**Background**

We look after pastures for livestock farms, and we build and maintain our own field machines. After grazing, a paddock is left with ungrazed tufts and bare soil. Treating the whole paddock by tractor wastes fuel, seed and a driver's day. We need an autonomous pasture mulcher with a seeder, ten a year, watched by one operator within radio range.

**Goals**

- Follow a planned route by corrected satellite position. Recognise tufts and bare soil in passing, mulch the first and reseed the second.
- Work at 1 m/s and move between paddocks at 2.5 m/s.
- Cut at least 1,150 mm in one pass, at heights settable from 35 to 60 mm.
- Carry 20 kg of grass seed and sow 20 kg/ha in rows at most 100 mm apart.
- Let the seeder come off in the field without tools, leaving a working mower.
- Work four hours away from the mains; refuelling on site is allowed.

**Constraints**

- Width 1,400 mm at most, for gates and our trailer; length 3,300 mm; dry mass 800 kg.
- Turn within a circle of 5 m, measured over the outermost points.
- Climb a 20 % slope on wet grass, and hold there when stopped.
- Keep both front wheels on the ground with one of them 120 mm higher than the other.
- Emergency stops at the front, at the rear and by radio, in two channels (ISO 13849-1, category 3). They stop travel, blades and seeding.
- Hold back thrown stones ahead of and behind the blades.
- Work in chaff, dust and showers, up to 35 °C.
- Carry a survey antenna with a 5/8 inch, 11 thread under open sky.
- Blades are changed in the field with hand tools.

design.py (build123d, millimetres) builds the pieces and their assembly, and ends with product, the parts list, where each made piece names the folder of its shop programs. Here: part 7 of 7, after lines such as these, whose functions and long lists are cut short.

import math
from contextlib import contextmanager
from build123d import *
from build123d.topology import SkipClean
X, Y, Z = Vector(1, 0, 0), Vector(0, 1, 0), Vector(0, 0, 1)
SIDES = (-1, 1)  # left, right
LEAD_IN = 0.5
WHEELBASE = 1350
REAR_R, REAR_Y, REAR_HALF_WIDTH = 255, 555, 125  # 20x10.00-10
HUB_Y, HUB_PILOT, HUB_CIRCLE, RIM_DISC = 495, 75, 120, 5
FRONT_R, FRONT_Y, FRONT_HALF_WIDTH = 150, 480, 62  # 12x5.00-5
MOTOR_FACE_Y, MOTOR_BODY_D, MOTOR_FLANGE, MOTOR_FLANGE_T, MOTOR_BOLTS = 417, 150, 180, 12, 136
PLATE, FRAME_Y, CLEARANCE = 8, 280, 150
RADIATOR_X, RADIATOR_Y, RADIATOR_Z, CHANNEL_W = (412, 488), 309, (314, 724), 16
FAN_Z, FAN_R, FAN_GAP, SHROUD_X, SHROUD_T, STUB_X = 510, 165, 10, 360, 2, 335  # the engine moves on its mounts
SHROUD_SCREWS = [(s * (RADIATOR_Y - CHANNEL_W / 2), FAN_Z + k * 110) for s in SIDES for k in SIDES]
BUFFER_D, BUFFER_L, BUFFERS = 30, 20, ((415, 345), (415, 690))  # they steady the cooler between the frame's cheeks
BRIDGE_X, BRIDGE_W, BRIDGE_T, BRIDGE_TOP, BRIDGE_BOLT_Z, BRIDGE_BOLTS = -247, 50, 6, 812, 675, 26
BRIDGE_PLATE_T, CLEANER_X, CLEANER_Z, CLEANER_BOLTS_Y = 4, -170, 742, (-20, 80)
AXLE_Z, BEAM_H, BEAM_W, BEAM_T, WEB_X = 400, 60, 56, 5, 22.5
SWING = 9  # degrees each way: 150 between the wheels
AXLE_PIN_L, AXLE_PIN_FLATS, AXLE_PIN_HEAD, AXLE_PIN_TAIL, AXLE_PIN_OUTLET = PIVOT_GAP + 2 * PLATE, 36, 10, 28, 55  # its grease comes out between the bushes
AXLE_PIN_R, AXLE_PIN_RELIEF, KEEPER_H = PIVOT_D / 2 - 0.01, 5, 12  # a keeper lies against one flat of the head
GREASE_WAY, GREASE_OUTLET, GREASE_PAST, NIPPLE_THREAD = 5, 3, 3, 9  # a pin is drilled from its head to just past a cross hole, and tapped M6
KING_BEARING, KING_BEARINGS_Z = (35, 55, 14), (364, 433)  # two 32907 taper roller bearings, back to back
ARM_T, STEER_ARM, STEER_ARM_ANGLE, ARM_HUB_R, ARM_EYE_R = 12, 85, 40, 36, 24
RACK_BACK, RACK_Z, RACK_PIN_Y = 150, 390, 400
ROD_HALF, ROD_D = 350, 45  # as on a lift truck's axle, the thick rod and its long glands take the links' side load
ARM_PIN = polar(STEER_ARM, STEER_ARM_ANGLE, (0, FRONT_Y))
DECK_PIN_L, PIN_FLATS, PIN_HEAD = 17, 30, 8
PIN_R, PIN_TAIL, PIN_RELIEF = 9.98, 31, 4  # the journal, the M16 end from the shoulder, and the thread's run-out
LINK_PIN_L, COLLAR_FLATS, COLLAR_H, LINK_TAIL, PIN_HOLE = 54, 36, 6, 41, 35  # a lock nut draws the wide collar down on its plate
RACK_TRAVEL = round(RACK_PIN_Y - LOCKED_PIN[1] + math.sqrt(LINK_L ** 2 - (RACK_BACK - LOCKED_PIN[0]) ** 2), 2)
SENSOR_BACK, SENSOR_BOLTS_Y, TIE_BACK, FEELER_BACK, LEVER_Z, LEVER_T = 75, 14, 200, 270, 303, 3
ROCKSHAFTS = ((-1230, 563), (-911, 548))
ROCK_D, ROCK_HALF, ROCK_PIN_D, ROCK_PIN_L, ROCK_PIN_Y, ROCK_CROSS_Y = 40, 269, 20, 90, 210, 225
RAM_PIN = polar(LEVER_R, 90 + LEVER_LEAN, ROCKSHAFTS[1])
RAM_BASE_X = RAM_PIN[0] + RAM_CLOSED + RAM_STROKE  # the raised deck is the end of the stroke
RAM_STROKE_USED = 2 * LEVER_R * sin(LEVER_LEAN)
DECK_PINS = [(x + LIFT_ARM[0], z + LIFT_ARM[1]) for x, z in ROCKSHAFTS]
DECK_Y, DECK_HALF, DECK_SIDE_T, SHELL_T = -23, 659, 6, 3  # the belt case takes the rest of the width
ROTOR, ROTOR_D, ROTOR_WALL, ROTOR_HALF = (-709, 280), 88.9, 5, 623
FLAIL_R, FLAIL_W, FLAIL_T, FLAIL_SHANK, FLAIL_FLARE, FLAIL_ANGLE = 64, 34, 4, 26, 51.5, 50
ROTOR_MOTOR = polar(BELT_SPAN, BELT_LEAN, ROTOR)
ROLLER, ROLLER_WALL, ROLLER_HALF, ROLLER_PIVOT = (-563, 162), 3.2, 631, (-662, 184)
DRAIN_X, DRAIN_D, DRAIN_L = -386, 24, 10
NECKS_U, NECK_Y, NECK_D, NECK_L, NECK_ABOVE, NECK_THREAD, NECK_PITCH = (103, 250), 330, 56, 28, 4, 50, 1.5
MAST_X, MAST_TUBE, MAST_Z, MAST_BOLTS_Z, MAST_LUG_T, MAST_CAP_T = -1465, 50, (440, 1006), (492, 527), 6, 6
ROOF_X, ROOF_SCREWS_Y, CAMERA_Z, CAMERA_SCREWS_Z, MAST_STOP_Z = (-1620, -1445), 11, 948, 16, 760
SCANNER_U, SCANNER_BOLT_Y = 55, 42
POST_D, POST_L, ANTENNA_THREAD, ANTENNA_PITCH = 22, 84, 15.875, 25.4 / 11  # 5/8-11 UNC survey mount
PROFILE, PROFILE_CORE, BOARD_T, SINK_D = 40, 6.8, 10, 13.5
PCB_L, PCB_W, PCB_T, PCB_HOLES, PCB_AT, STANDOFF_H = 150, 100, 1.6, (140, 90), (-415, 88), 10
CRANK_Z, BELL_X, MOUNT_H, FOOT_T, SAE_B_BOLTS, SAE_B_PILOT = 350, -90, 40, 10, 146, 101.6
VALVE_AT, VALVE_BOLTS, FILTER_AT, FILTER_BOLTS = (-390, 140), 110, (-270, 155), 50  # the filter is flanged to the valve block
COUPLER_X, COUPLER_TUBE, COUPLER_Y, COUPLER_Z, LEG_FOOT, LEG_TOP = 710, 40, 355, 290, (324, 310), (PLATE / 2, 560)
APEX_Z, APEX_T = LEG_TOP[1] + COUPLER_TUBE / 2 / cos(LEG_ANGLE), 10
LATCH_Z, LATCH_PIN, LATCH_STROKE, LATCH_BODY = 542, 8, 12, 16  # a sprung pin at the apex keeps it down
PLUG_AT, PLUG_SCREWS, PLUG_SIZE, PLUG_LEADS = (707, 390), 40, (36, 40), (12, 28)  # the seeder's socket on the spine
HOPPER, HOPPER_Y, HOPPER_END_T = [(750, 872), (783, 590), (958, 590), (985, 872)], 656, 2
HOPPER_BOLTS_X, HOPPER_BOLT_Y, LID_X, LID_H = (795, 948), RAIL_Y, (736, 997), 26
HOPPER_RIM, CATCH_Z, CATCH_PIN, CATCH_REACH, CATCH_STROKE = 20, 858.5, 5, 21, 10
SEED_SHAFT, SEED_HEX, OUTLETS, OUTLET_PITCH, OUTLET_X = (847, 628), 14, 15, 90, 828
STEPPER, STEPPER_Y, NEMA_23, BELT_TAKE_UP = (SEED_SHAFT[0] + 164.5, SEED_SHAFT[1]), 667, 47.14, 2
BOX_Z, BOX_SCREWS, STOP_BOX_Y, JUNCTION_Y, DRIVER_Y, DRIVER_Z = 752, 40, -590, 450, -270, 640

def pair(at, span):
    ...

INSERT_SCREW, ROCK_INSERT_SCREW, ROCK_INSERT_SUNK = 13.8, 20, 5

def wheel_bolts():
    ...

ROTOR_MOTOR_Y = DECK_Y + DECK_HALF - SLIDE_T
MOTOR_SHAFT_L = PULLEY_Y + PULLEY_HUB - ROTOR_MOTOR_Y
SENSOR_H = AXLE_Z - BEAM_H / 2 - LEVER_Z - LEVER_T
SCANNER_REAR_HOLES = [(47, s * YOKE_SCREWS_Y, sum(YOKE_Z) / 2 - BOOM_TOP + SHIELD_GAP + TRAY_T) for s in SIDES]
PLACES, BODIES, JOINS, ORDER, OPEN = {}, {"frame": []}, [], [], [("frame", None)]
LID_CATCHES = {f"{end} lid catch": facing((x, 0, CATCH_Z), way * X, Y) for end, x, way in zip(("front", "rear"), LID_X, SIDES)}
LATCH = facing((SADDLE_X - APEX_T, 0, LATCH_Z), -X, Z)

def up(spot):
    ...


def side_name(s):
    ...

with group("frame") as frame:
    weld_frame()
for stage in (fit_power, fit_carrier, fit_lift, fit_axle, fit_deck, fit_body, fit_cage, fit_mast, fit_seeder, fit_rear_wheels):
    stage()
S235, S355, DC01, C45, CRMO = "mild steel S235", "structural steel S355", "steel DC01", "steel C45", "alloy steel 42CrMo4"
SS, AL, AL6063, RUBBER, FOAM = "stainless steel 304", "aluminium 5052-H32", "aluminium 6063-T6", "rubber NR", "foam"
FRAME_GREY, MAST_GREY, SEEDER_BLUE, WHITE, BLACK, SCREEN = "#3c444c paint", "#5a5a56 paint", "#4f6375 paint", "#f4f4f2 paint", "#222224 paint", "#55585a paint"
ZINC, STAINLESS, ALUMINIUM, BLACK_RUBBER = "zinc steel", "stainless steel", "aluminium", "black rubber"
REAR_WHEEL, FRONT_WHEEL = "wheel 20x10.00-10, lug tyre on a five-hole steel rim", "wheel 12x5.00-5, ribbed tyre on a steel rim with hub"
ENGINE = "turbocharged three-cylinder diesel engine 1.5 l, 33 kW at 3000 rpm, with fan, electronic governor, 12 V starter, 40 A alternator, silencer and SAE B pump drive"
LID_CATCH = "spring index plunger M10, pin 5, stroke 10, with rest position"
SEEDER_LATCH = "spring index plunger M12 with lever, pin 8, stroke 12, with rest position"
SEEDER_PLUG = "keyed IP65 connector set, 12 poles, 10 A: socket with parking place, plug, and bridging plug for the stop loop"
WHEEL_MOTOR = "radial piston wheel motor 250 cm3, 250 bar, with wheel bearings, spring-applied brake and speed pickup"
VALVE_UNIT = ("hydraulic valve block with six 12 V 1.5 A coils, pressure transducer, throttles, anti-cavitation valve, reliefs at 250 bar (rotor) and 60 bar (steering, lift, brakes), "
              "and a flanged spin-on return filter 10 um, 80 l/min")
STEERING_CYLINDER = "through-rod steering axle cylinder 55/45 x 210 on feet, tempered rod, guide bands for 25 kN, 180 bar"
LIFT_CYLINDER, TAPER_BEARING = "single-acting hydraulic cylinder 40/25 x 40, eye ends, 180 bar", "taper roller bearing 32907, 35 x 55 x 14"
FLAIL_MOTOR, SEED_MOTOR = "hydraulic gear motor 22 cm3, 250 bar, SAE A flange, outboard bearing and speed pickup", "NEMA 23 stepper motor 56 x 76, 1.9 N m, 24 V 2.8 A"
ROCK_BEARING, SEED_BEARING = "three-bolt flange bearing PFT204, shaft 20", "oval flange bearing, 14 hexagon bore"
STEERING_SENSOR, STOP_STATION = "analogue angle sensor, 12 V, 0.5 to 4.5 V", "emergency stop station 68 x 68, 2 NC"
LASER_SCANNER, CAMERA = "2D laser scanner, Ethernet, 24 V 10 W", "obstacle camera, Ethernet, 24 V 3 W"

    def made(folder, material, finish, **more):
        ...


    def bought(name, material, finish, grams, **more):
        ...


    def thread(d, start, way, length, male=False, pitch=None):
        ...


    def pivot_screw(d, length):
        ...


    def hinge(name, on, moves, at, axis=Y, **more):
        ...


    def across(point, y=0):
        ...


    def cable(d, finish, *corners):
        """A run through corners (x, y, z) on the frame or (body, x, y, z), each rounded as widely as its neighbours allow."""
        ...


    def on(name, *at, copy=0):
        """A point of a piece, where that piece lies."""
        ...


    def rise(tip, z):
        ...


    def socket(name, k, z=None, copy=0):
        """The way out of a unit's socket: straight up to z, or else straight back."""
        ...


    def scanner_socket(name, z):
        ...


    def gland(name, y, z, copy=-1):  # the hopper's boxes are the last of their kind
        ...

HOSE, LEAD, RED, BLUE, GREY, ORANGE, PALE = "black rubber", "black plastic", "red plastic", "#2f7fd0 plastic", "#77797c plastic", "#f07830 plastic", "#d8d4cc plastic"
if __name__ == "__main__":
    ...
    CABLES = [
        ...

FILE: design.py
        # to the front
        cable(5, GREY, *gland("Stop box", 0, 13, 0), (-1466, -75, 690), (MAST_X, -32, 640), (-1468, -32, 585), (-1410, -32, 580), (-1385, -32, 602), (-1250, -32, 666), (-1125, -60, 696), (-1115, -90, 800),
              (-1060, -105, 848), (-930, -105, 857), (-720, -108, 858), (-600, -112, 815), *socket("Radio receiver", 2, 770)[::-1]),  # the mast's stop button
        cable(7, ORANGE, *socket("Field controller", 5, 850), (-955, 120, 850), (-955, -265, 805), (-1118, -270, 762), (-1122, -288, 700), (-1228, -300, 682), (-1228, -312, 590), (-1192, -308, 505),
              (-1160, -302, 470), (-1245, -280, 445), ("axle", -1215, -240, 425), ("axle", -1165, -205, 448), ("axle", -1100, -185, 400), ("axle", -1105, -140, 318),
              ("axle", SENSOR_BACK - WHEELBASE, -135, 318), ("axle", SENSOR_BACK - WHEELBASE, -80, 344), ("axle", *on("Angle sensor", 0, -44, -26))),
        cable(6, PALE, *socket("Field controller", 2, 862, 1), (-948, 60, 862), (-948, -270, 800), (-1012, -345, 765), (-1015, -392, 705), (-1040, -425, 640), (-1075, -410, 570), (-1180, -385, 495),
              ("axle", -1350, -350, 445), (-1480, -250, 400), (-1610, -60, 335), *scanner_socket("supply", 385)[::-1]),
        cable(5, LEAD, *scanner_socket("Ethernet", 350), (-1696, -72, 350), (-1696, -72, 432), (-1660, 0, 408), (-1640, 72, 425), (-1600, 56, 510), (-1500, 44, 572), (-1412, 42, 584), (-1387, 42, 605), (-1252, 42, 669),
              (-1127, 72, 698), (-1117, 104, 800), (-1060, 128, 862), (-900, 232, 862), *socket("Field controller", 5, 862, 1)[::-1]),
        cable(4, GREY, *socket("Field controller", 3, 868, 1), (-962, 90, 868), (-962, -255, 815), (-1114, -258, 765), (-1113, -299, 696), (-1023, -298, 507), (-990, -298, 475), (-1065, -300, 420),
              ("deck", -1005, -300, 372), ("deck", -925, -300, 380), ("deck", -812, -290, 412), ("deck", -803, -262, 442), ("deck", -802, 480, 442), *(("deck", *on("Rotor motor", -u, 0, -95)) for u in (76, 52))),
        cable(5, LEAD, *rise(on("Camera", -14, 0, -32), 885), (-1500, 32, 880), (MAST_X, 28, 868), (MAST_X, 28, 640), (-1468, 32, 585), (-1410, 32, 580), (-1385, 32, 602), (-1250, 32, 666), (-1125, 60, 696), (-1115, 90, 800), (-1060, 90, 872),
              *socket("Wireless router", 3, 876)[::-1]),
    ]

    product = {
        "name": "Autonomous pasture mulcher with seeder",
        "yearly": 10,
        "pieces": {  # the 6204 bearings are the sealed kind, 2RS; cut edges are deburred before coating
            "Frame side": made("frame_side", S355, FRAME_GREY),
            "Edge flange": made("edge_flange", S235, FRAME_GREY),
            "Pin block": made("pin_block", S355, FRAME_GREY),
            "Pivot roof": made("pivot_roof", S355, FRAME_GREY),
            "Pin keeper": made("pin_keeper", S355, FRAME_GREY),
            "Floor": made("floor", S355, FRAME_GREY),
            "Pivot plate": made("pivot_plate", S355, FRAME_GREY),
            "Nose plate": made("nose_plate", S235, FRAME_GREY),
            "Cage bearer": made("cage_bearer", S355, FRAME_GREY),
            "Ram beam": made("ram_beam", S355, FRAME_GREY),
            "Ram lug": made("ram_lug", S355, FRAME_GREY),
            "Shelf": made("shelf", S235, FRAME_GREY),
            "Dash plate": made("dash_plate", S235, FRAME_GREY),
            "Radiator bearer": made("radiator_bearer", S355, FRAME_GREY),
            "Motor tube": made("motor_tube", S355, FRAME_GREY),
            "Motor flange": made("motor_flange", S355, FRAME_GREY),
            "Hoop web": made("hoop_web", S355, FRAME_GREY),
            "Hoop": made("hoop", S235, FRAME_GREY),
            "Bumper": made("bumper", S235, FRAME_GREY),
            "Bumper stay": made("bumper_stay", S235, FRAME_GREY),
            "Draw lug": made("draw_lug", S355, FRAME_GREY),
            "Arch": made("arch", S235, FRAME_GREY),
            "Arch head": made("arch_head", S235, FRAME_GREY),
            "Arch foot": made("arch_foot", S235, FRAME_GREY),
            "Arch gusset": made("arch_gusset", S235, FRAME_GREY),
            "Tab": made("tab", S235, FRAME_GREY),
            "Antenna post": made("antenna_post", SS, STAINLESS, threads=[thread(ANTENNA_THREAD, (0, 0, POST_L + 17), -Z, 12, male=True, pitch=ANTENNA_PITCH)]),
            "Mast lug": made("mast_lug", S355, FRAME_GREY),
            "Name plate": made("name_plate", AL, ALUMINIUM),
            "Bridge": made("bridge", S235, FRAME_GREY),
            "Bridge plate": made("bridge_plate", S235, FRAME_GREY),
            "Battery strap": made("battery_strap", S235, ZINC),
            "Battery tray": made("battery_tray", S235, FRAME_GREY),
            "Tank side": made("tank_side", DC01, WHITE),
            "Tank wall": made("tank_wall", DC01, WHITE),
            "Suction spigot": made("suction_spigot", S235, WHITE),
            "Return spigot": made("return_spigot", S235, WHITE),
            "Fuel spigot": made("fuel_spigot", S235, WHITE),
            "Tank belly": made("tank_belly", DC01, WHITE),
            "Oil baffle": made("oil_baffle", DC01, "bright steel"),
            "Drain boss": made("drain_boss", S235, WHITE, threads=[thread(12, (0, 0, DRAIN_L), -Z, DRAIN_L)]),
            "Tank end": made("tank_end", DC01, WHITE),
            "Tank cap left": made("tank_cap_left", DC01, WHITE),
            "Tank cap right": made("tank_cap_right", DC01, WHITE),
            "Tank neck": made("tank_neck", S235, WHITE, threads=[thread(NECK_THREAD, (0, 0, 0), -Z, NECK_L, pitch=NECK_PITCH)]),
            "Front cover": made("front_cover", DC01, WHITE),
            "Hood": made("hood", DC01, WHITE),
            "Hood screen left": made("hood_screen_left", DC01, SCREEN),
            "Hood screen right": made("hood_screen_right", DC01, SCREEN),
            "Side screen": made("side_screen", DC01, BLACK),
            "Radiator cheek": made("radiator_cheek", S355, FRAME_GREY),
            "Fan shroud": made("fan_shroud", AL, ALUMINIUM),
            "Air seal": made("air_seal", FOAM, BLACK_RUBBER),
            "Radiator pad": made("radiator_pad", RUBBER, BLACK_RUBBER),
            "Rear guard": made("rear_guard", DC01, BLACK),
            "Guard lid": made("guard_lid", DC01, BLACK),
            "Guard floor": made("guard_floor", DC01, BLACK),
            "Beam top": made("beam_top", S355, FRAME_GREY),
            "Beam bottom": made("beam_bottom", S355, FRAME_GREY),
            "Beam web": made("beam_web", S355, FRAME_GREY),
            "Pivot tube": made("pivot_tube", S355, FRAME_GREY),
            "Kingpin housing": made("kingpin_housing", S355, FRAME_GREY),
            "Swing stop": made("swing_stop", S355, FRAME_GREY),
            "Lock stop": made("lock_stop", S355, FRAME_GREY),
            "Lifting eye": made("lifting_eye", S355, FRAME_GREY),
            "Cylinder bracket": made("cylinder_bracket", S355, FRAME_GREY),
            "Cylinder plate": made("cylinder_plate", S355, FRAME_GREY),
            "Fork half": made("fork_half", S355, FRAME_GREY),
            "Fork rib": made("fork_rib", S235, FRAME_GREY),
            "Fork ring": made("fork_ring", S235, FRAME_GREY),
            "Steering arm": made("steering_arm", S355, FRAME_GREY),
            "Kingpin": made("kingpin", S355, FRAME_GREY),
            "Kingpin spacer": made("kingpin_spacer", S235, ZINC),
            "End washer": made("end_washer", S355, ZINC),
            "Pin washer": made("pin_washer", S355, ZINC),
            "Wheel axle": made("wheel_axle", C45, ZINC),
            "Wheel spacer": made("wheel_spacer", S235, ZINC),
            "Tie rod": made("tie_rod", S355, FRAME_GREY),
            "Rod lug": made("rod_lug", S355, FRAME_GREY),
            "Link sleeve": made("link_sleeve", S355, FRAME_GREY),
            "Link pin": made("link_pin", CRMO, ZINC, threads=[thread(16, (0, 0, -LINK_TAIL), Z, LINK_TAIL - ARM_T + LEAD_IN, male=True), thread(10, (0, 0, LINK_PIN_L), -Z, 18)]),
            "Deck pin": made("deck_pin", CRMO, ZINC, threads=[thread(16, (0, 0, -PIN_TAIL), Z, PIN_TAIL - PLATE + LEAD_IN, male=True), thread(6, (0, 0, DECK_PIN_L + PIN_HEAD), -Z, NIPPLE_THREAD)]),
            "Axle pin": made("axle_pin", CRMO, ZINC, threads=[thread(20, (0, 0, -AXLE_PIN_TAIL), Z, AXLE_PIN_TAIL - AXLE_PIN_RELIEF, male=True), thread(6, (0, 0, AXLE_PIN_L + AXLE_PIN_HEAD), -Z, NIPPLE_THREAD)]),
            "Link bar": made("link_bar", S355, FRAME_GREY),
            "Sensor lever": made("sensor_lever", SS, STAINLESS),
            "Rockshaft": made("rockshaft", S355, FRAME_GREY),
            "Rock pin": made("rock_pin", C45, ZINC),
            "Lift arm": made("lift_arm", S355, FRAME_GREY),
            "Lift lever": made("lift_lever", S355, FRAME_GREY),
            "Deck side left": made("deck_side_left", S355, WHITE),
            "Deck side right": made("deck_side_right", S355, WHITE),
            "Slot tongue": made("slot_tongue", S355, WHITE),
            "Slot strap": made("slot_strap", S355, WHITE),
            "Deck shell": made("deck_shell", S235, WHITE),
            "Deck rib": made("deck_rib", S355, WHITE),
            "Bearing boss": made("bearing_boss", S235, WHITE),
            "Skid": made("skid", S355, BLACK),
            "Runner": made("runner", S355, BLACK),
            "Flap": made("flap", RUBBER, BLACK_RUBBER),
            "Flap clamp": made("flap_clamp", S235, SCREEN),
            "Rotor tube": made("rotor_tube", S355, BLACK),
            "Idle stub": made("idle_stub", S355, BLACK),
            "Drive stub": made("drive_stub", S355, BLACK),
            "Flail lug": made("flail_lug", S355, BLACK),
            "Flail": made("flail", CRMO, "blackened steel"),
            "Flail bush": made("flail_bush", CRMO, "blackened steel"),
            "Rotor housing": made("rotor_housing", S355, ZINC),
            "Locating ring": made("locating_ring", S235, ZINC),
            "Pulley spacer": made("pulley_spacer", S235, ZINC),
            "Rotor pulley": made("rotor_pulley", C45, "blackened steel"),
            "Motor pulley": made("motor_pulley", C45, "blackened steel"),
            "Case wrap": made("case_wrap", DC01, WHITE),
            "Case face": made("case_face", DC01, WHITE),
            "Case post": made("case_post", S235, WHITE),
            "Motor slide": made("motor_slide", S355, ZINC),
            "Jack lug": made("jack_lug", S355, WHITE),
            "Roller tube": made("roller_tube", S235, FRAME_GREY),
            "Roller end": made("roller_end", S235, FRAME_GREY),
            "Roller arm": made("roller_arm", S355, FRAME_GREY),
            "Roller stop": made("roller_stop", S355, WHITE),
            "Roller stub": made("roller_stub", S355, FRAME_GREY),
            "Mast": made("mast", S235, MAST_GREY),
            "Mast cap": made("mast_cap", S235, MAST_GREY),
            "Roof": made("roof", AL, WHITE),
            "Boom": made("boom", AL, ALUMINIUM),
            "Shield": made("shield", AL, ALUMINIUM),
            "Shield cap": made("shield_cap", AL, ALUMINIUM),
            "Scanner tray": made("scanner_tray", "acetal (POM)", "black plastic"),
            "Scanner yoke": made("scanner_yoke", AL, ALUMINIUM),
            "Shield post": made("shield_post", AL6063, ALUMINIUM),
            "Cage floor": made("cage_floor", "plywood", "beech"),
            "Cage top": made("cage_top", "plywood", "beech"),
            "Front post": made("front_post", AL6063, ALUMINIUM),
            "Rear post": made("rear_post", AL6063, ALUMINIUM),
            "Cross rail": made("cross_rail", AL6063, ALUMINIUM),
            "Bolted cross rail": made("bolted_cross_rail", AL6063, ALUMINIUM),
            "Top rail": made("top_rail", AL6063, ALUMINIUM),
            "Foot rail": made("foot_rail", AL6063, ALUMINIUM),
            "Corner plate": made("corner_plate", AL, ALUMINIUM),
            "Console": made("console", DC01, WHITE),
            "Console end": made("console_end", DC01, WHITE),
            "Console blank end": made("console_blank_end", DC01, WHITE),
            "Console gasket": made("console_gasket", FOAM, BLACK_RUBBER),
            "Valve board": made("valve_board", "FR4", "green plastic"),
            "Carrier arm": made("carrier_arm", S235, SEEDER_BLUE),
            "Coupler foot": made("coupler_foot", S235, SEEDER_BLUE),
            "Coupler post": made("coupler_post", S235, SEEDER_BLUE),
            "Coupler tie": made("coupler_tie", S235, SEEDER_BLUE),
            "Coupler leg": made("coupler_leg", S235, SEEDER_BLUE),
            "Coupler spine": made("coupler_spine", S235, SEEDER_BLUE),
            "Saddle": made("saddle", S235, SEEDER_BLUE),
            "Apex plate": made("apex_plate", S235, SEEDER_BLUE),
            "Stop bracket": made("stop_bracket", S235, SEEDER_BLUE),
            "Front seeder beam": made("front_seeder_beam", S235, SEEDER_BLUE),
            "Rear seeder beam": made("rear_seeder_beam", S235, SEEDER_BLUE),
            "Low seeder beam": made("low_seeder_beam", S235, SEEDER_BLUE),
            "Seeder rail": made("seeder_rail", S235, SEEDER_BLUE),
            "Seeder upright": made("seeder_upright", S235, SEEDER_BLUE),
            "Seeder brace": made("seeder_brace", S235, SEEDER_BLUE),
            "Spacing bar": made("spacing_bar", AL, ALUMINIUM),
            "Hopper trough": made("hopper_trough", SS, STAINLESS),
            "Hopper back": made("hopper_back", SS, STAINLESS),
            "Hopper end left": made("hopper_end_left", SS, STAINLESS),
            "Hopper end right": made("hopper_end_right", SS, STAINLESS),
            "Front baffle": made("front_baffle", SS, STAINLESS),
            "Rear baffle": made("rear_baffle", SS, STAINLESS),
            "Lid": made("lid", SS, STAINLESS),
            "Lid end": made("lid_end", SS, STAINLESS),
            "Finger": made("finger", SS, STAINLESS),
            "Finger holder": made("finger_holder", SS, STAINLESS),
            "Hopper angle": made("hopper_angle", SS, STAINLESS),
            "Seed shaft": made("seed_shaft", SS, STAINLESS),
            "Cell wheel": made("cell_wheel", "PA12", "white plastic"),
            "Meter": made("meter", "PA12", "grey plastic"),
            "End meter left": made("end_meter_left", "PA12", "grey plastic"),
            "End meter right": made("end_meter_right", "PA12", "grey plastic"),
            "Downpipe": made("downpipe", AL6063, ALUMINIUM),
            "Stepper bracket": made("stepper_bracket", SS, STAINLESS),
            "Seed guard": made("seed_guard", SS, STAINLESS),
            "Seed guard wrap": made("seed_guard_wrap", SS, STAINLESS),
            "Crush sleeve 10x50": made("crush_sleeve_10x50", S235, FRAME_GREY),
            "Crush sleeve 10x35": made("crush_sleeve_10x35", S235, SEEDER_BLUE),
            "Crush sleeve 6x40": made("crush_sleeve_6x40", S235, FRAME_GREY),
            "Crush sleeve 6x35": made("crush_sleeve_6x35", S235, SEEDER_BLUE),
            "Rear tyre": bought(REAR_WHEEL, "rubber", "#39393c rubber", 8500),
            "Rear rim": bought(REAR_WHEEL, "steel", "#d4d7d9 paint", 5200),
            "Front tyre": bought(FRONT_WHEEL, "rubber", "#39393c rubber", 2000),
            "Front rim": bought(FRONT_WHEEL, "steel", "#b9c0c6 paint", 1300),
            "Wheel motor": bought(WHEEL_MOTOR, "cast iron", BLACK, 19000),
            "Wheel hub": bought(WHEEL_MOTOR, "steel", BLACK, 4000, threads=[*(thread(12, (*p, HUB_Y - MOTOR_FACE_Y), -Z, 17) for p in wheel_bolts())]),
            "Engine": bought(ENGINE, "cast iron", "#4a4d50 paint", 112000, threads=[*(thread(12, (BELL_X, s * SAE_B_BOLTS / 2, CRANK_Z), X, 28) for s in SIDES)]),
            "Silencer": bought(ENGINE, "steel", "#4a4d50 paint", 6000),
            "Engine mount": bought("rubber buffer 50 x 40, two M10 tapped ends", "rubber", BLACK_RUBBER, 150, threads=[thread(10, (0, 0, 0), Z, 16), thread(10, (0, 0, MOUNT_H), -Z, 16)]),
            "Pumps": bought("pump stack, SAE B: swashplate pump 21 cm3 with 12 V servo valve, flushing valve and 5 cm3 charge pump, gear pumps 19 and 4 cm3, common inlet with strainer and return port", "cast iron", BLACK, 22000),
            "Rain cap": bought("clamp-on exhaust rain cap 42", "steel", STAINLESS, 140),
            "Radiator": bought("combined water and oil cooler 620 x 410 x 76, 35 kW, with side channels", "aluminium", BLACK, 12500, threads=[*(thread(8, (x, s * RADIATOR_Y, z), -s * Y, 14) for s in SIDES for x, z in BUFFERS), *(thread(6, (SHROUD_X + SHROUD_T, *p), X, 14) for p in SHROUD_SCREWS)]),
            "Radiator buffer": bought("rubber buffer 30 x 20, M8 stud and tapped end", "rubber", BLACK_RUBBER, 40, threads=[thread(8, (0, 0, 0), -Z, 12, male=True), thread(8, (0, 0, BUFFER_L), -Z, 9)]),
            "Air cleaner": bought("dry air cleaner 5 inch, 3 m3/min, 50 ports, with bands", "PP", "black plastic", 1300, threads=[*(thread(6, (0, y, BRIDGE_TOP - CLEANER_Z), -Z, 14) for y in CLEANER_BOLTS_Y)]),
            "Valve block": bought(VALVE_UNIT, "aluminium", ALUMINIUM, 6500, threads=[*(thread(8, (*p, 0), Z, 16) for p in pair((0, 0), VALVE_BOLTS))]),
            "Oil filter": bought(VALVE_UNIT, "aluminium", BLACK, 1400, threads=[*(thread(8, (*p, 0), Z, 16) for p in pair((0, 0), FILTER_BOLTS))]),
            "Battery": bought("lead-acid starter battery 12 V 60 Ah", "PP", "black plastic", 14500),
            "Steering barrel": bought(STEERING_CYLINDER, "steel", BLACK, 4350),
            "Steering rod": bought(STEERING_CYLINDER, CRMO, "chrome", 9050, threads=[*(thread(16, (0, s * ROD_HALF, 0), -s * Y, 30) for s in SIDES)]),
            "Rod shim": bought("laminated shim washer 17 x 45, 3 thick, peeled to fit", SS, STAINLESS, 21),
            "Ram barrel": bought(LIFT_CYLINDER, "steel", BLACK, 1700),
            "Ram rod": bought(LIFT_CYLINDER, "steel", "chrome", 1000),
            "Rotor motor": bought(FLAIL_MOTOR, "cast iron", BLACK, 6200),
            "Motor shaft": bought(FLAIL_MOTOR, "steel", "bright steel", 600, threads=[thread(10, (0, 0, MOTOR_SHAFT_L - 1), -Z, 22)]),
            "V belt": bought("cogged V-belt XPZ 1000", "rubber", BLACK_RUBBER, 65, flexible=True),
            "Seed belt": bought("timing belt HTD 5M 450, 9 wide", "rubber", BLACK_RUBBER, 16, flexible=True),
            "Seed pulley": bought("timing pulley HTD 5M, 32 teeth, 14 hexagon bore", "aluminium", ALUMINIUM, 70, threads=[thread(4, (0, SEED_HEX / 2, 0), Y, 17)]),
            "Stepper pulley": bought("timing pulley HTD 5M, 16 teeth, 8 D bore", "aluminium", ALUMINIUM, 18, threads=[thread(4, (3.5, 0, 0), X, 8)]),
            "Stepper": bought(SEED_MOTOR, "steel", BLACK, 1040),
            "Stepper shaft": bought(SEED_MOTOR, "steel", "bright steel", 30),
            "Stepper driver": bought("stepper driver 24 V 3 A, sealed", "aluminium", BLACK, 320, threads=[*(thread(4, (0, s * BOX_SCREWS / 2, 0), Z, 10) for s in SIDES)]),
            "Wheel bearing outer ring": {"bought": "BEARING 6204"},
            "Wheel bearing inner ring": {"bought": "BEARING 6204"},
            "Kingpin bearing outer ring": bought(TAPER_BEARING, "bearing steel 100Cr6", "bright steel", 80),
            "Kingpin bearing inner ring": bought(TAPER_BEARING, "bearing steel 100Cr6", "bright steel", 42),
            "Rotor bearing outer ring": bought("sealed self-aligning ball bearing 2205-2RS, 25 x 52 x 18", "bearing steel 100Cr6", "bright steel", 115),
            "Rotor bearing inner ring": bought("sealed self-aligning ball bearing 2205-2RS, 25 x 52 x 18", "bearing steel 100Cr6", "bright steel", 45),
            "Rock flange": bought(ROCK_BEARING, "steel", ZINC, 240),

            "Rock insert": bought(ROCK_BEARING, "bearing steel 100Cr6", "blackened steel", 55, threads=[thread(4, (0, ROCK_PIN_D / 2, ROCK_INSERT_SCREW), Y, 4)]),
            "Grommet": bought("split sealing grommet for five leads, for a 28 hole in 2 sheet, IP65", "rubber", BLACK_RUBBER, 7),
            "Cable entry": bought("split cable entry frame with 20 gripping seals and gasket, IP65", "PA6", "black plastic", 80),
            "Circlip": bought("shaft circlip DIN 471 25 x 1.2, groove 23.9 x 1.3", "spring steel", "blackened steel", 1.8),
            "Weld nut": bought("hexagon weld nut M10, DIN 929", SS, STAINLESS, 9, threads=[thread(10, (0, 0, 0), Z, 8)]),
            "Catch body": bought(LID_CATCH, SS, STAINLESS, 8, threads=[thread(10, (0, 0, 0), -Z, 10, male=True)]),
            "Catch pin": bought(LID_CATCH, SS, STAINLESS, 18),
            "Latch body": bought(SEEDER_LATCH, "steel", "blackened steel", 22, threads=[thread(12, (0, 0, 0), -Z, APEX_T, male=True)]),
            "Latch pin": bought(SEEDER_LATCH, "steel", "blackened steel", 42),
            "Fuse box": bought("sealed power distribution box, 12 V, with studs and minus bar: 100 A main fuse; 70 A glow and start relays on 40 A fuses; 3 A key way; 70 A main relay ahead of 20 A, 15 A and 10 A ways on 25 A plugs", "ABS", "black plastic", 800),
            "Battery isolator": bought("battery isolator switch, 12 V 250 A, lockable, IP67", "PA6", "black plastic", 190),
            "Safety relay": bought("two-channel safety relay, category 3, 12 V 3 W, IP67: cross-fault detection, monitored reset, two force-guided relays in series, paths 16 A and 6 A, signal contact", "PA6", "yellow plastic", 380),
            "Seed flange": bought(SEED_BEARING, "zinc", ZINC, 90),
            "Seed insert": bought(SEED_BEARING, "bearing steel 100Cr6", "bright steel", 50, threads=[thread(4, (0, SEED_HEX / 2, INSERT_SCREW), Y, 7)]),
            "Seed brush": bought("strip brush, back 4 x 8 x 36, nylon bristles 0.2, 12 long", "PA6", "black plastic", 3),
            "Arm bush": bought("wrapped bronze bush 20 x 23 x 15", "phosphor bronze", "bronze", 13),
            "Link bush": bought("flanged bronze bush 20 x 23 x 21.5", "phosphor bronze", "bronze", 23),
            "Pivot bush": bought("flanged bronze bush 25 x 28 x 21.5", "phosphor bronze", "bronze", 28),
            "Spring pin": bought("heavy spring pin 6 x 40, ISO 8752", "spring steel", "blackened steel", 5),
            "Key": bought("parallel key A 8 x 7 x 22, DIN 6885", "steel C45", "bright steel", 9),
            "Height pin": bought("hardened detent pin 16, 50 long, grip 20, with ring", CRMO, ZINC, 97),
            "Tube plug": bought("tube plug 35 x 35", "LDPE", "black plastic", 6),
            "Cable tie": bought("cable tie 4.8 x 250", "PA6", "#c8c8c4 plastic", 1.5, flexible=True),
            "Kingpin cap": bought("rubber dust cap 55", "rubber", "#41484f rubber", 14),
            "Kingpin seal": bought("shaft seal 40 x 55 x 7, DIN 3760 A", "rubber", BLACK_RUBBER, 12),
            "Rotor seal": bought("shaft seal 32 x 47 x 7, DIN 3760 A", "rubber", BLACK_RUBBER, 9),
            "Reflector": bought("round reflector 34 with M5 stud", "acrylic", "#e03018 plastic", 9, threads=[thread(5, (0, 0, 0), -Z, 8, male=True)]),
            "Hinge": bought("screw-on butt hinge 40 x 44 with loose pin", "zinc", BLACK, 55),
            "Slot nut": bought("slot nut M6 for slot 8", "steel", ZINC, 11, threads=[thread(6, (0, 0, 0), -Z, 5.6)]),
            "Gusset": bought("corner bracket 38 x 38 for slot 8 profile", "aluminium", ALUMINIUM, 35),
            "Standoff": bought("hexagon standoff M3 x 10, male and female", "brass", "brass", 2, threads=[thread(3, (0, 0, 0), -Z, 6, male=True), thread(3, (0, 0, STANDOFF_H), -Z, 7)]),
            "Washer M6": {"bought": "ISO7089 M6"},
            "Angle sensor": bought(STEERING_SENSOR, "aluminium", ALUMINIUM, 170, threads=[*(thread(5, (0, s * SENSOR_BOLTS_Y, 0), -Z, 10) for s in SIDES)]),
            "Sensor shaft": bought(STEERING_SENSOR, SS, STAINLESS, 30, threads=[thread(6, (0, 0, -SENSOR_H - LEVER_T + 0.3), Z, 14)]),
            "Scanner": bought(LASER_SCANNER, "aluminium", "#a9aaa2 paint", 1080, threads=[*(thread(5, (0, s * SCANNER_BOLT_Y, 0), -Z, 12) for s in SIDES), *(thread(5, p, -X, 12) for p in SCANNER_REAR_HOLES)]),
            "Scanner window": bought(LASER_SCANNER, "PC", "black plastic", 20),
            "Camera": bought(CAMERA, "aluminium", "#19a9a8 paint", 130, threads=[*(thread(5, (0, 0, s * CAMERA_SCREWS_Z), -X, 14) for s in SIDES)]),
            "Camera head": bought(CAMERA, "aluminium", BLACK, 110),
            "Antenna": bought("RTK satellite antenna 164, 5/8-11 mount", "ABS", "white plastic", 500, threads=[thread(ANTENNA_THREAD, (0, 0, 0), Z, 20, pitch=ANTENNA_PITCH)]),
            "Stub aerial": bought("UHF stub aerial with M6 stud", "ABS", "#9a9da3 plastic", 80, threads=[thread(6, (0, 0, 0), -Z, BRIDGE_T + 2, male=True)]),
            "Guidance computer": bought("high-level controller in a sealed box, 12 V 35 W", "ABS", "#c9ccce plastic", 2800),
            "Satellite receiver": bought("RTK satellite receiver, RS232, 12 V 4 W", "ABS", "white plastic", 600),
            "Wireless router": bought("wireless router with Ethernet switch and power over Ethernet, 24 V 8 W", "ABS", "black plastic", 550),
            "Field controller": bought("real-time controller with CAN, Ethernet and digital lines, 24 V 10 W, with a switched 24 V output", "aluminium", "#8d9094 paint", 900),
            "Voltage converter": bought("fused DC converter, 12 V in on a 25 A plug, 12 V 8 A and 24 V 5 A out", "aluminium", ALUMINIUM, 600),
            "Machine controller": bought("mobile machine controller, CANopen, 12 V 5 W, with 4 A outputs", "aluminium", BLACK, 650),
            "Radio receiver": bought("UHF remote control receiver, CANopen, with two-channel stop output, a socket that loops a further stop button into it, and start contact, 12 V 3 W", "ABS", "#17768a plastic", 300),
            "Laptop": bought("15 inch laptop computer", "ABS", "#55585e plastic", 2300),
            "Dash panel": bought("engine panel with display, key switch, hour meter and panel seal, IP65, 12 V 2 W", "ABS", "black plastic", 380),
            "Stop button": bought("emergency stop button 22 mm, 2 NC, IP65", "PA6", "red plastic", 45, threads=[thread(22, (0, 0, 0), -Z, 40, male=True, pitch=1)]),
            "Panel nut": bought("panel nut M22 x 1", "PA6", "black plastic", 3, threads=[thread(22, (0, 0, 0), Z, 5, pitch=1)]),
            "Stop box": bought(STOP_STATION, "ABS", "#d5d8dc plastic", 125, threads=[*(thread(4, (0, s * BOX_SCREWS / 2, 0), Z, 10) for s in SIDES)]),
            "Junction box": bought("terminal box 100 x 74 x 56 with three glands", "ABS", "#c4c7ca plastic", 190, threads=[*(thread(4, (0, s * BOX_SCREWS / 2, 0), Z, 10) for s in SIDES)]),
            "Seeder socket": bought(SEEDER_PLUG, "PA6", "black plastic", 85, threads=[*(thread(4, (s * PLUG_SCREWS / 2, 0, 0), Z, 8.5) for s in SIDES)]),
            "Seeder plug": bought(SEEDER_PLUG, "PA6", "black plastic", 60),
            "Bridging plug": bought(SEEDER_PLUG, "PA6", "black plastic", 30),
            "Whip aerial": bought("wireless network whip aerial with wood screw foot", "ABS", "black plastic", 12, threads=[thread(4, (0, 0, 0), -Z, BOARD_T - 1, male=True, pitch=-1.8)]),
            "Grease nipple": bought("straight grease nipple M6", "steel", ZINC, 3, threads=[thread(6, (0, 0, 0), -Z, 5.5, male=True)]),
            "Lock pin": bought("square spring retaining clip, wire 3", "spring steel", ZINC, 9, flexible=True),
            "Stop head": bought(STOP_STATION, "PA6", "#ee4a26 plastic", 20),
            "Filler cap": bought("vented filler cap M50 x 1.5 with seal", "PA6", "black plastic", 70, threads=[thread(NECK_THREAD, (0, 0, 0), -Z, 16, male=True, pitch=NECK_PITCH)]),
            "Drain plug": bought("drain plug M12 with captive seal", "steel", ZINC, 24, threads=[thread(12, (0, 0, 0), -Z, DRAIN_L, male=True)]),
            "Level sender": bought("tank level sender 300, M50 x 1.5 with seal, 12 V", "PA6", "black plastic", 180, threads=[thread(NECK_THREAD, (0, 0, 0), -Z, 16, male=True, pitch=NECK_PITCH)]),
            "Bolt M6x10": {"bought": "ISO4017 M6x10"},
            "Bolt M6x12": {"bought": "ISO4017 M6x12"},
            "Bolt M6x16": {"bought": "ISO4017 M6x16"},
            "Bolt M6x20": {"bought": "ISO4017 M6x20"},
            "Bolt M6x55": {"bought": "ISO4017 M6x55"},
            "Bolt M8x10": {"bought": "ISO4017 M8x10"},
            "Bolt M8x12": {"bought": "ISO4017 M8x12"},
            "Bolt M8x16": {"bought": "ISO4017 M8x16"},
            "Bolt M8x20": {"bought": "ISO4017 M8x20"},
            "Bolt M10x12": {"bought": "ISO4017 M10x12"},
            "Bolt M10x20": {"bought": "ISO4017 M10x20"},
            "Bolt M10x25": {"bought": "ISO4017 M10x25"},
            "Bolt M10x30": {"bought": "ISO4017 M10x30"},
            "Bolt M10x35": {"bought": "ISO4017 M10x35"},
            "Bolt M10x40": {"bought": "ISO4017 M10x40"},
            "Bolt M10x45": {"bought": "ISO4017 M10x45"},
            "Bolt M10x60": {"bought": "ISO4017 M10x60"},
            "Bolt M10x80": {"bought": "ISO4017 M10x80"},
            "Bolt M10x85": {"bought": "ISO4017 M10x85"},
            "Bolt M10x100": {"bought": "ISO4017 M10x100"},
            "Bolt M10x110": {"bought": "ISO4017 M10x110"},
            "Bolt M12x30": {"bought": "ISO4017 M12x30"},
            "Bolt M12x35": {"bought": "ISO4017 M12x35"},
            "Bolt M16x40": {"bought": "ISO4017 M16x40"},
            "Cap screw M4x16": {"bought": "ISO4762 M4x16"},
            "Nut M4": {"bought": "ISO10511 M4"},
            "Nut M5": {"bought": "ISO7040 M5"},
            "Nut M6": {"bought": "ISO7040 M6"},
            "Nut M10": {"bought": "ISO7040 M10"},
            "Nut M16": {"bought": "ISO7040 M16"},
            "Nut M20": {"bought": "ISO7040 M20"},
            "Pivot screw 8x40": pivot_screw(8, 40),
            "Pivot screw 20x50": pivot_screw(20, 50),
            "Rod M6x200": {"bought": "ROD M6x200"},
            "Screw M3x6": {"bought": "ISO7380 M3x6", "finish": ZINC},
            "Screw M4x8": {"bought": "ISO7380 M4x8", "finish": ZINC},
            "Screw M4x10": {"bought": "ISO7380 M4x10", "finish": ZINC},
            "Screw M4x16": {"bought": "ISO7380 M4x16", "finish": ZINC},
            "Screw M5x8": {"bought": "ISO7380 M5x8", "finish": ZINC},
            "Screw M5x12": {"bought": "ISO7380 M5x12", "finish": ZINC},
            "Screw M5x16": {"bought": "ISO7380 M5x16", "finish": ZINC},
            "Screw M6x8": {"bought": "ISO7380 M6x8", "finish": ZINC},
            "Screw M6x12": {"bought": "ISO7380 M6x12", "finish": ZINC},
            "Screw M6x16": {"bought": "ISO7380 M6x16", "finish": ZINC},
            "Screw M6x20": {"bought": "ISO7380 M6x20", "finish": ZINC},
            "Screw M6x45": {"bought": "ISO7380 M6x45", "finish": ZINC},
            "Screw M6x60": {"bought": "ISO7380 M6x60", "finish": ZINC},
            "Screw M8x16": {"bought": "ISO7380 M8x16", "finish": ZINC},
            "Screw M8x55": {"bought": "ISO7380 M8x55", "finish": ZINC},
            "Screw M8x60": {"bought": "ISO7380 M8x60", "finish": ZINC},
            "Set screw M4x6": {"bought": "ISO4026 M4x6"},
            "Set screw M4x12": {"bought": "ISO4026 M4x12"},
            "Sunk screw M6x20": {"bought": "ISO10642 M6x20", "finish": ZINC},
            "Tapping screw 4.2x13": {"bought": "TAPPING 4.2x13"},
            "Wheel bolt M12x20": {"bought": "ISO4017 M12x20", "finish": "blackened steel"},
        },
        "bodies": BODIES,
        "joins": JOINS,
        "joints": [
            *(hinge(f"{side_name(s)} drive", "frame", f"{side_name(s)} rear wheel", (0, s * REAR_Y, REAR_R), -Y) for s in SIDES),
            hinge("swing", "frame", "axle", (-WHEELBASE, 0, AXLE_Z), X, range=[-SWING, SWING], holds_by="load"),
            {"name": "steer", "type": "slide", "on": "axle", "moves": "rack", "at": [RACK_BACK - WHEELBASE, 0, RACK_Z], "axis": [0, 1, 0], "range": [-RACK_TRAVEL, RACK_TRAVEL]},
            *(hinge(f"{side_name(s)} kingpin", "axle", f"{side_name(s)} fork", (-WHEELBASE, s * FRONT_Y, KING_BEARINGS_Z[0] + 45), Z) for s in SIDES),
            *(hinge(f"{side_name(s)} link", "rack", f"{side_name(s)} link", (RACK_BACK - WHEELBASE, s * RACK_PIN_Y, RACK_Z), Z) for s in SIDES),
            *(hinge(f"{side_name(s)} front wheel", f"{side_name(s)} fork", f"{side_name(s)} front wheel", (-WHEELBASE, s * FRONT_Y, FRONT_R), -Y) for s in SIDES),
            hinge("angle sensor", "axle", "sensor lever", (SENSOR_BACK - WHEELBASE, 0, LEVER_Z + 30), Z),
            hinge("ram swing", "frame", "ram", (RAM_BASE_X, 0, RAM_PIN[1])),
            # The range ends on the height pin in its lowest hole; with the pin out the deck floats 15 lower
            {"name": "lift", "type": "slide", "on": "ram", "moves": "ram rod", "at": list(across(RAM_PIN)), "axis": [-1, 0, 0], "range": [-round(RAM_STROKE_USED, 2), 0]},
            hinge("front rockshaft", "frame", "front arms", across(ROCKSHAFTS[0])),
            hinge("rear rockshaft", "frame", "rear arms", across(ROCKSHAFTS[1])),
            hinge("deck pin", "rear arms", "deck", across(DECK_PINS[1])),
            hinge("rotor", "deck", "rotor", across(ROTOR, DECK_Y)),
            hinge("rotor motor", "deck", "motor shaft", across(ROTOR_MOTOR, ROTOR_MOTOR_Y)),
            *(hinge(f"flail {n}", "rotor", f"flail {n}", (spot * Pos(0, FLAIL_T / 2, 0)).position, slack=True) for n, spot in enumerate(PLACES["Flail"], 1)),
            hinge("roller", "deck", "roller", across(ROLLER, DECK_Y)),
            {"name": "coupling", "type": "slide", "on": "frame", "moves": "seeder", "at": [COUPLER_X, 0, LATCH_Z], "axis": [0, 0, 1], "range": [0, LEG_TOP[1] - LEG_FOOT[1]],
             "lifts_off": True, "comes_out": True, "after": {"seeder latch": LATCH_STROKE}},
            {"name": "seeder latch", "type": "slide", "on": "seeder", "moves": "seeder latch", "at": list(LATCH.position), "axis": [-1, 0, 0], "range": [0, LATCH_STROKE]},
            hinge("seed shaft", "seeder", "seed shaft", across(SEED_SHAFT), -Y),
            hinge("stepper", "seeder", "stepper shaft", across(STEPPER, STEPPER_Y), -Y),
            {"name": "lid", "type": "slide", "on": "seeder", "moves": "lid", "at": [sum(LID_X) / 2, 0, HOPPER[0][1]], "axis": [0, 0, 1], "range": [0, 60],
             "loose": True, "after": dict.fromkeys(LID_CATCHES, CATCH_STROKE)},
            *({"name": name, "type": "slide", "on": "lid", "moves": name, "at": list(spot.position), "axis": list(up(spot)), "range": [0, CATCH_STROKE]} for name, spot in LID_CATCHES.items()),
        ],
        "loops": [
            *({"between": [f"{side_name(s)} link", f"{side_name(s)} fork"], "at": [ARM_PIN[0] - WHEELBASE, s * ARM_PIN[1], RACK_Z], "axis": [0, 0, 1]} for s in SIDES),
            {"between": ["sensor lever", "rack"], "type": "slot", "along": [1, 0, 0], "at": [FEELER_BACK - WHEELBASE, 0, LEVER_Z + LEVER_T / 2], "axis": [0, 0, 1]},
            {"between": ["ram rod", "rear arms"], "at": list(across(RAM_PIN)), "axis": [0, 1, 0]},
            {"between": ["front arms", "deck"], "at": list(across(DECK_PINS[0])), "axis": [0, 1, 0]},
        ],
        "couples": [
            {"follows": "rotor motor", "drive": "rotor", "between": ["Motor pulley-1", "Rotor pulley-1"], "belt": "V belt-2"},  # all three belts drive
            {"follows": "stepper", "drive": "seed shaft", "between": ["Stepper pulley-1", "Seed pulley-1"], "belt": "Seed belt-1"},
        ],
        "stops": [
            {"joint": "swing", "at": -SWING, "between": ["Swing stop-1", "Frame side-1"]},
            {"joint": "swing", "at": SWING, "between": ["Swing stop-2", "Frame side-2"]},
            *({"joint": "steer", "at": -s * RACK_TRAVEL, "between": [f"Steering arm-{k}", f"Lock stop-{k}"]} for k, s in enumerate(SIDES, 1)),
            {"joint": "lift", "at": -round(RAM_STROKE_USED, 2), "between": ["Lift arm-4", "Height pin-1"]},
            {"joint": "lift", "at": 0, "between": ["Ram rod-1", "Ram barrel-1"]},
            {"joint": "coupling", "at": 0, "between": ["Saddle-1", "Coupler leg-1"]},
            *({"joint": "seeder latch", "at": at, "between": ["Latch pin-1", "Latch body-1"]} for at in (0, LATCH_STROKE)),
            *({"joint": name, "at": at, "between": [f"Catch pin-{k}", f"Catch body-{k}"]} for k, name in enumerate(LID_CATCHES, 1) for at in (0, CATCH_STROKE)),
        ],
        # wheels: 250 cm3 at 165 and 250 bar; cylinders: 50 bar and the 60 bar relief; rotor: 22 cm3 at 200 and 250 bar through 175:140; seed: 1.9 N m through 16:32
        "drives": [
            *({"joint": f"{side_name(s)} drive", "by": [f"Wheel motor-{k + 1}", f"Wheel hub-{k + 1}"], "rated": 600, "peak": 900, "speed": 675, "brake": True} for k, s in enumerate(SIDES)),
            {"joint": "steer", "by": ["Steering barrel-1", "Steering rod-1"], "rated": 3800, "peak": 4600, "speed": 100},
            {"joint": "lift", "by": ["Ram barrel-1", "Ram rod-1"], "rated": 6300, "peak": 7500, "speed": 60},  # it only pushes: the deck sinks by its weight
            {"joint": "rotor", "by": ["Rotor motor-1", "Motor shaft-1"], "rated": 50, "peak": 62, "speed": 18000},
            {"joint": "seed shaft", "by": ["Stepper-1", "Stepper shaft-1"], "rated": 2.8, "peak": 3.6, "speed": 360},
        ],
        "tools": [{"on": "Hopper trough-1", "at": [SEED_SHAFT[0] + 20, 0, 760], "payload_kg": 20}],
        "rolls": {"along": [-1, 0, 0], "wheels": [[f"{side_name(s)} {joint}", f"{tyre}-{k + 1}"] for joint, tyre in (("drive", "Rear tyre"), ("front wheel", "Front tyre")) for k, s in enumerate(SIDES)]},
        "carries": [{"on": ["Hopper trough-1"], "newtons": 200}],
        "cables": CABLES,
        "order": ORDER,
        "show": [
            {"move": {"rotor": 720, "lift": -round(RAM_STROKE_USED - 2)}, "seconds": 1.2},
            {"move": {"roll": 900, "rotor": 2880, "roller": -1160, "seed shaft": 90}, "seconds": 2, "steady": True},
            {"move": {"rotor": 3600, "lift": 0}, "seconds": 1},
            {"move": {"steer": round(RACK_TRAVEL - 6)}, "seconds": 0.8},
            {"move": {"steer": round(6 - RACK_TRAVEL)}, "seconds": 1.2},
            {"move": {"steer": 0}, "seconds": 0.6},
        ],
        "spec": {"grams": 630000, "size": [None, 1400, None], "volts": 12, "hot": {"Engine-1": 95, "Silencer-1": 400}},
    }
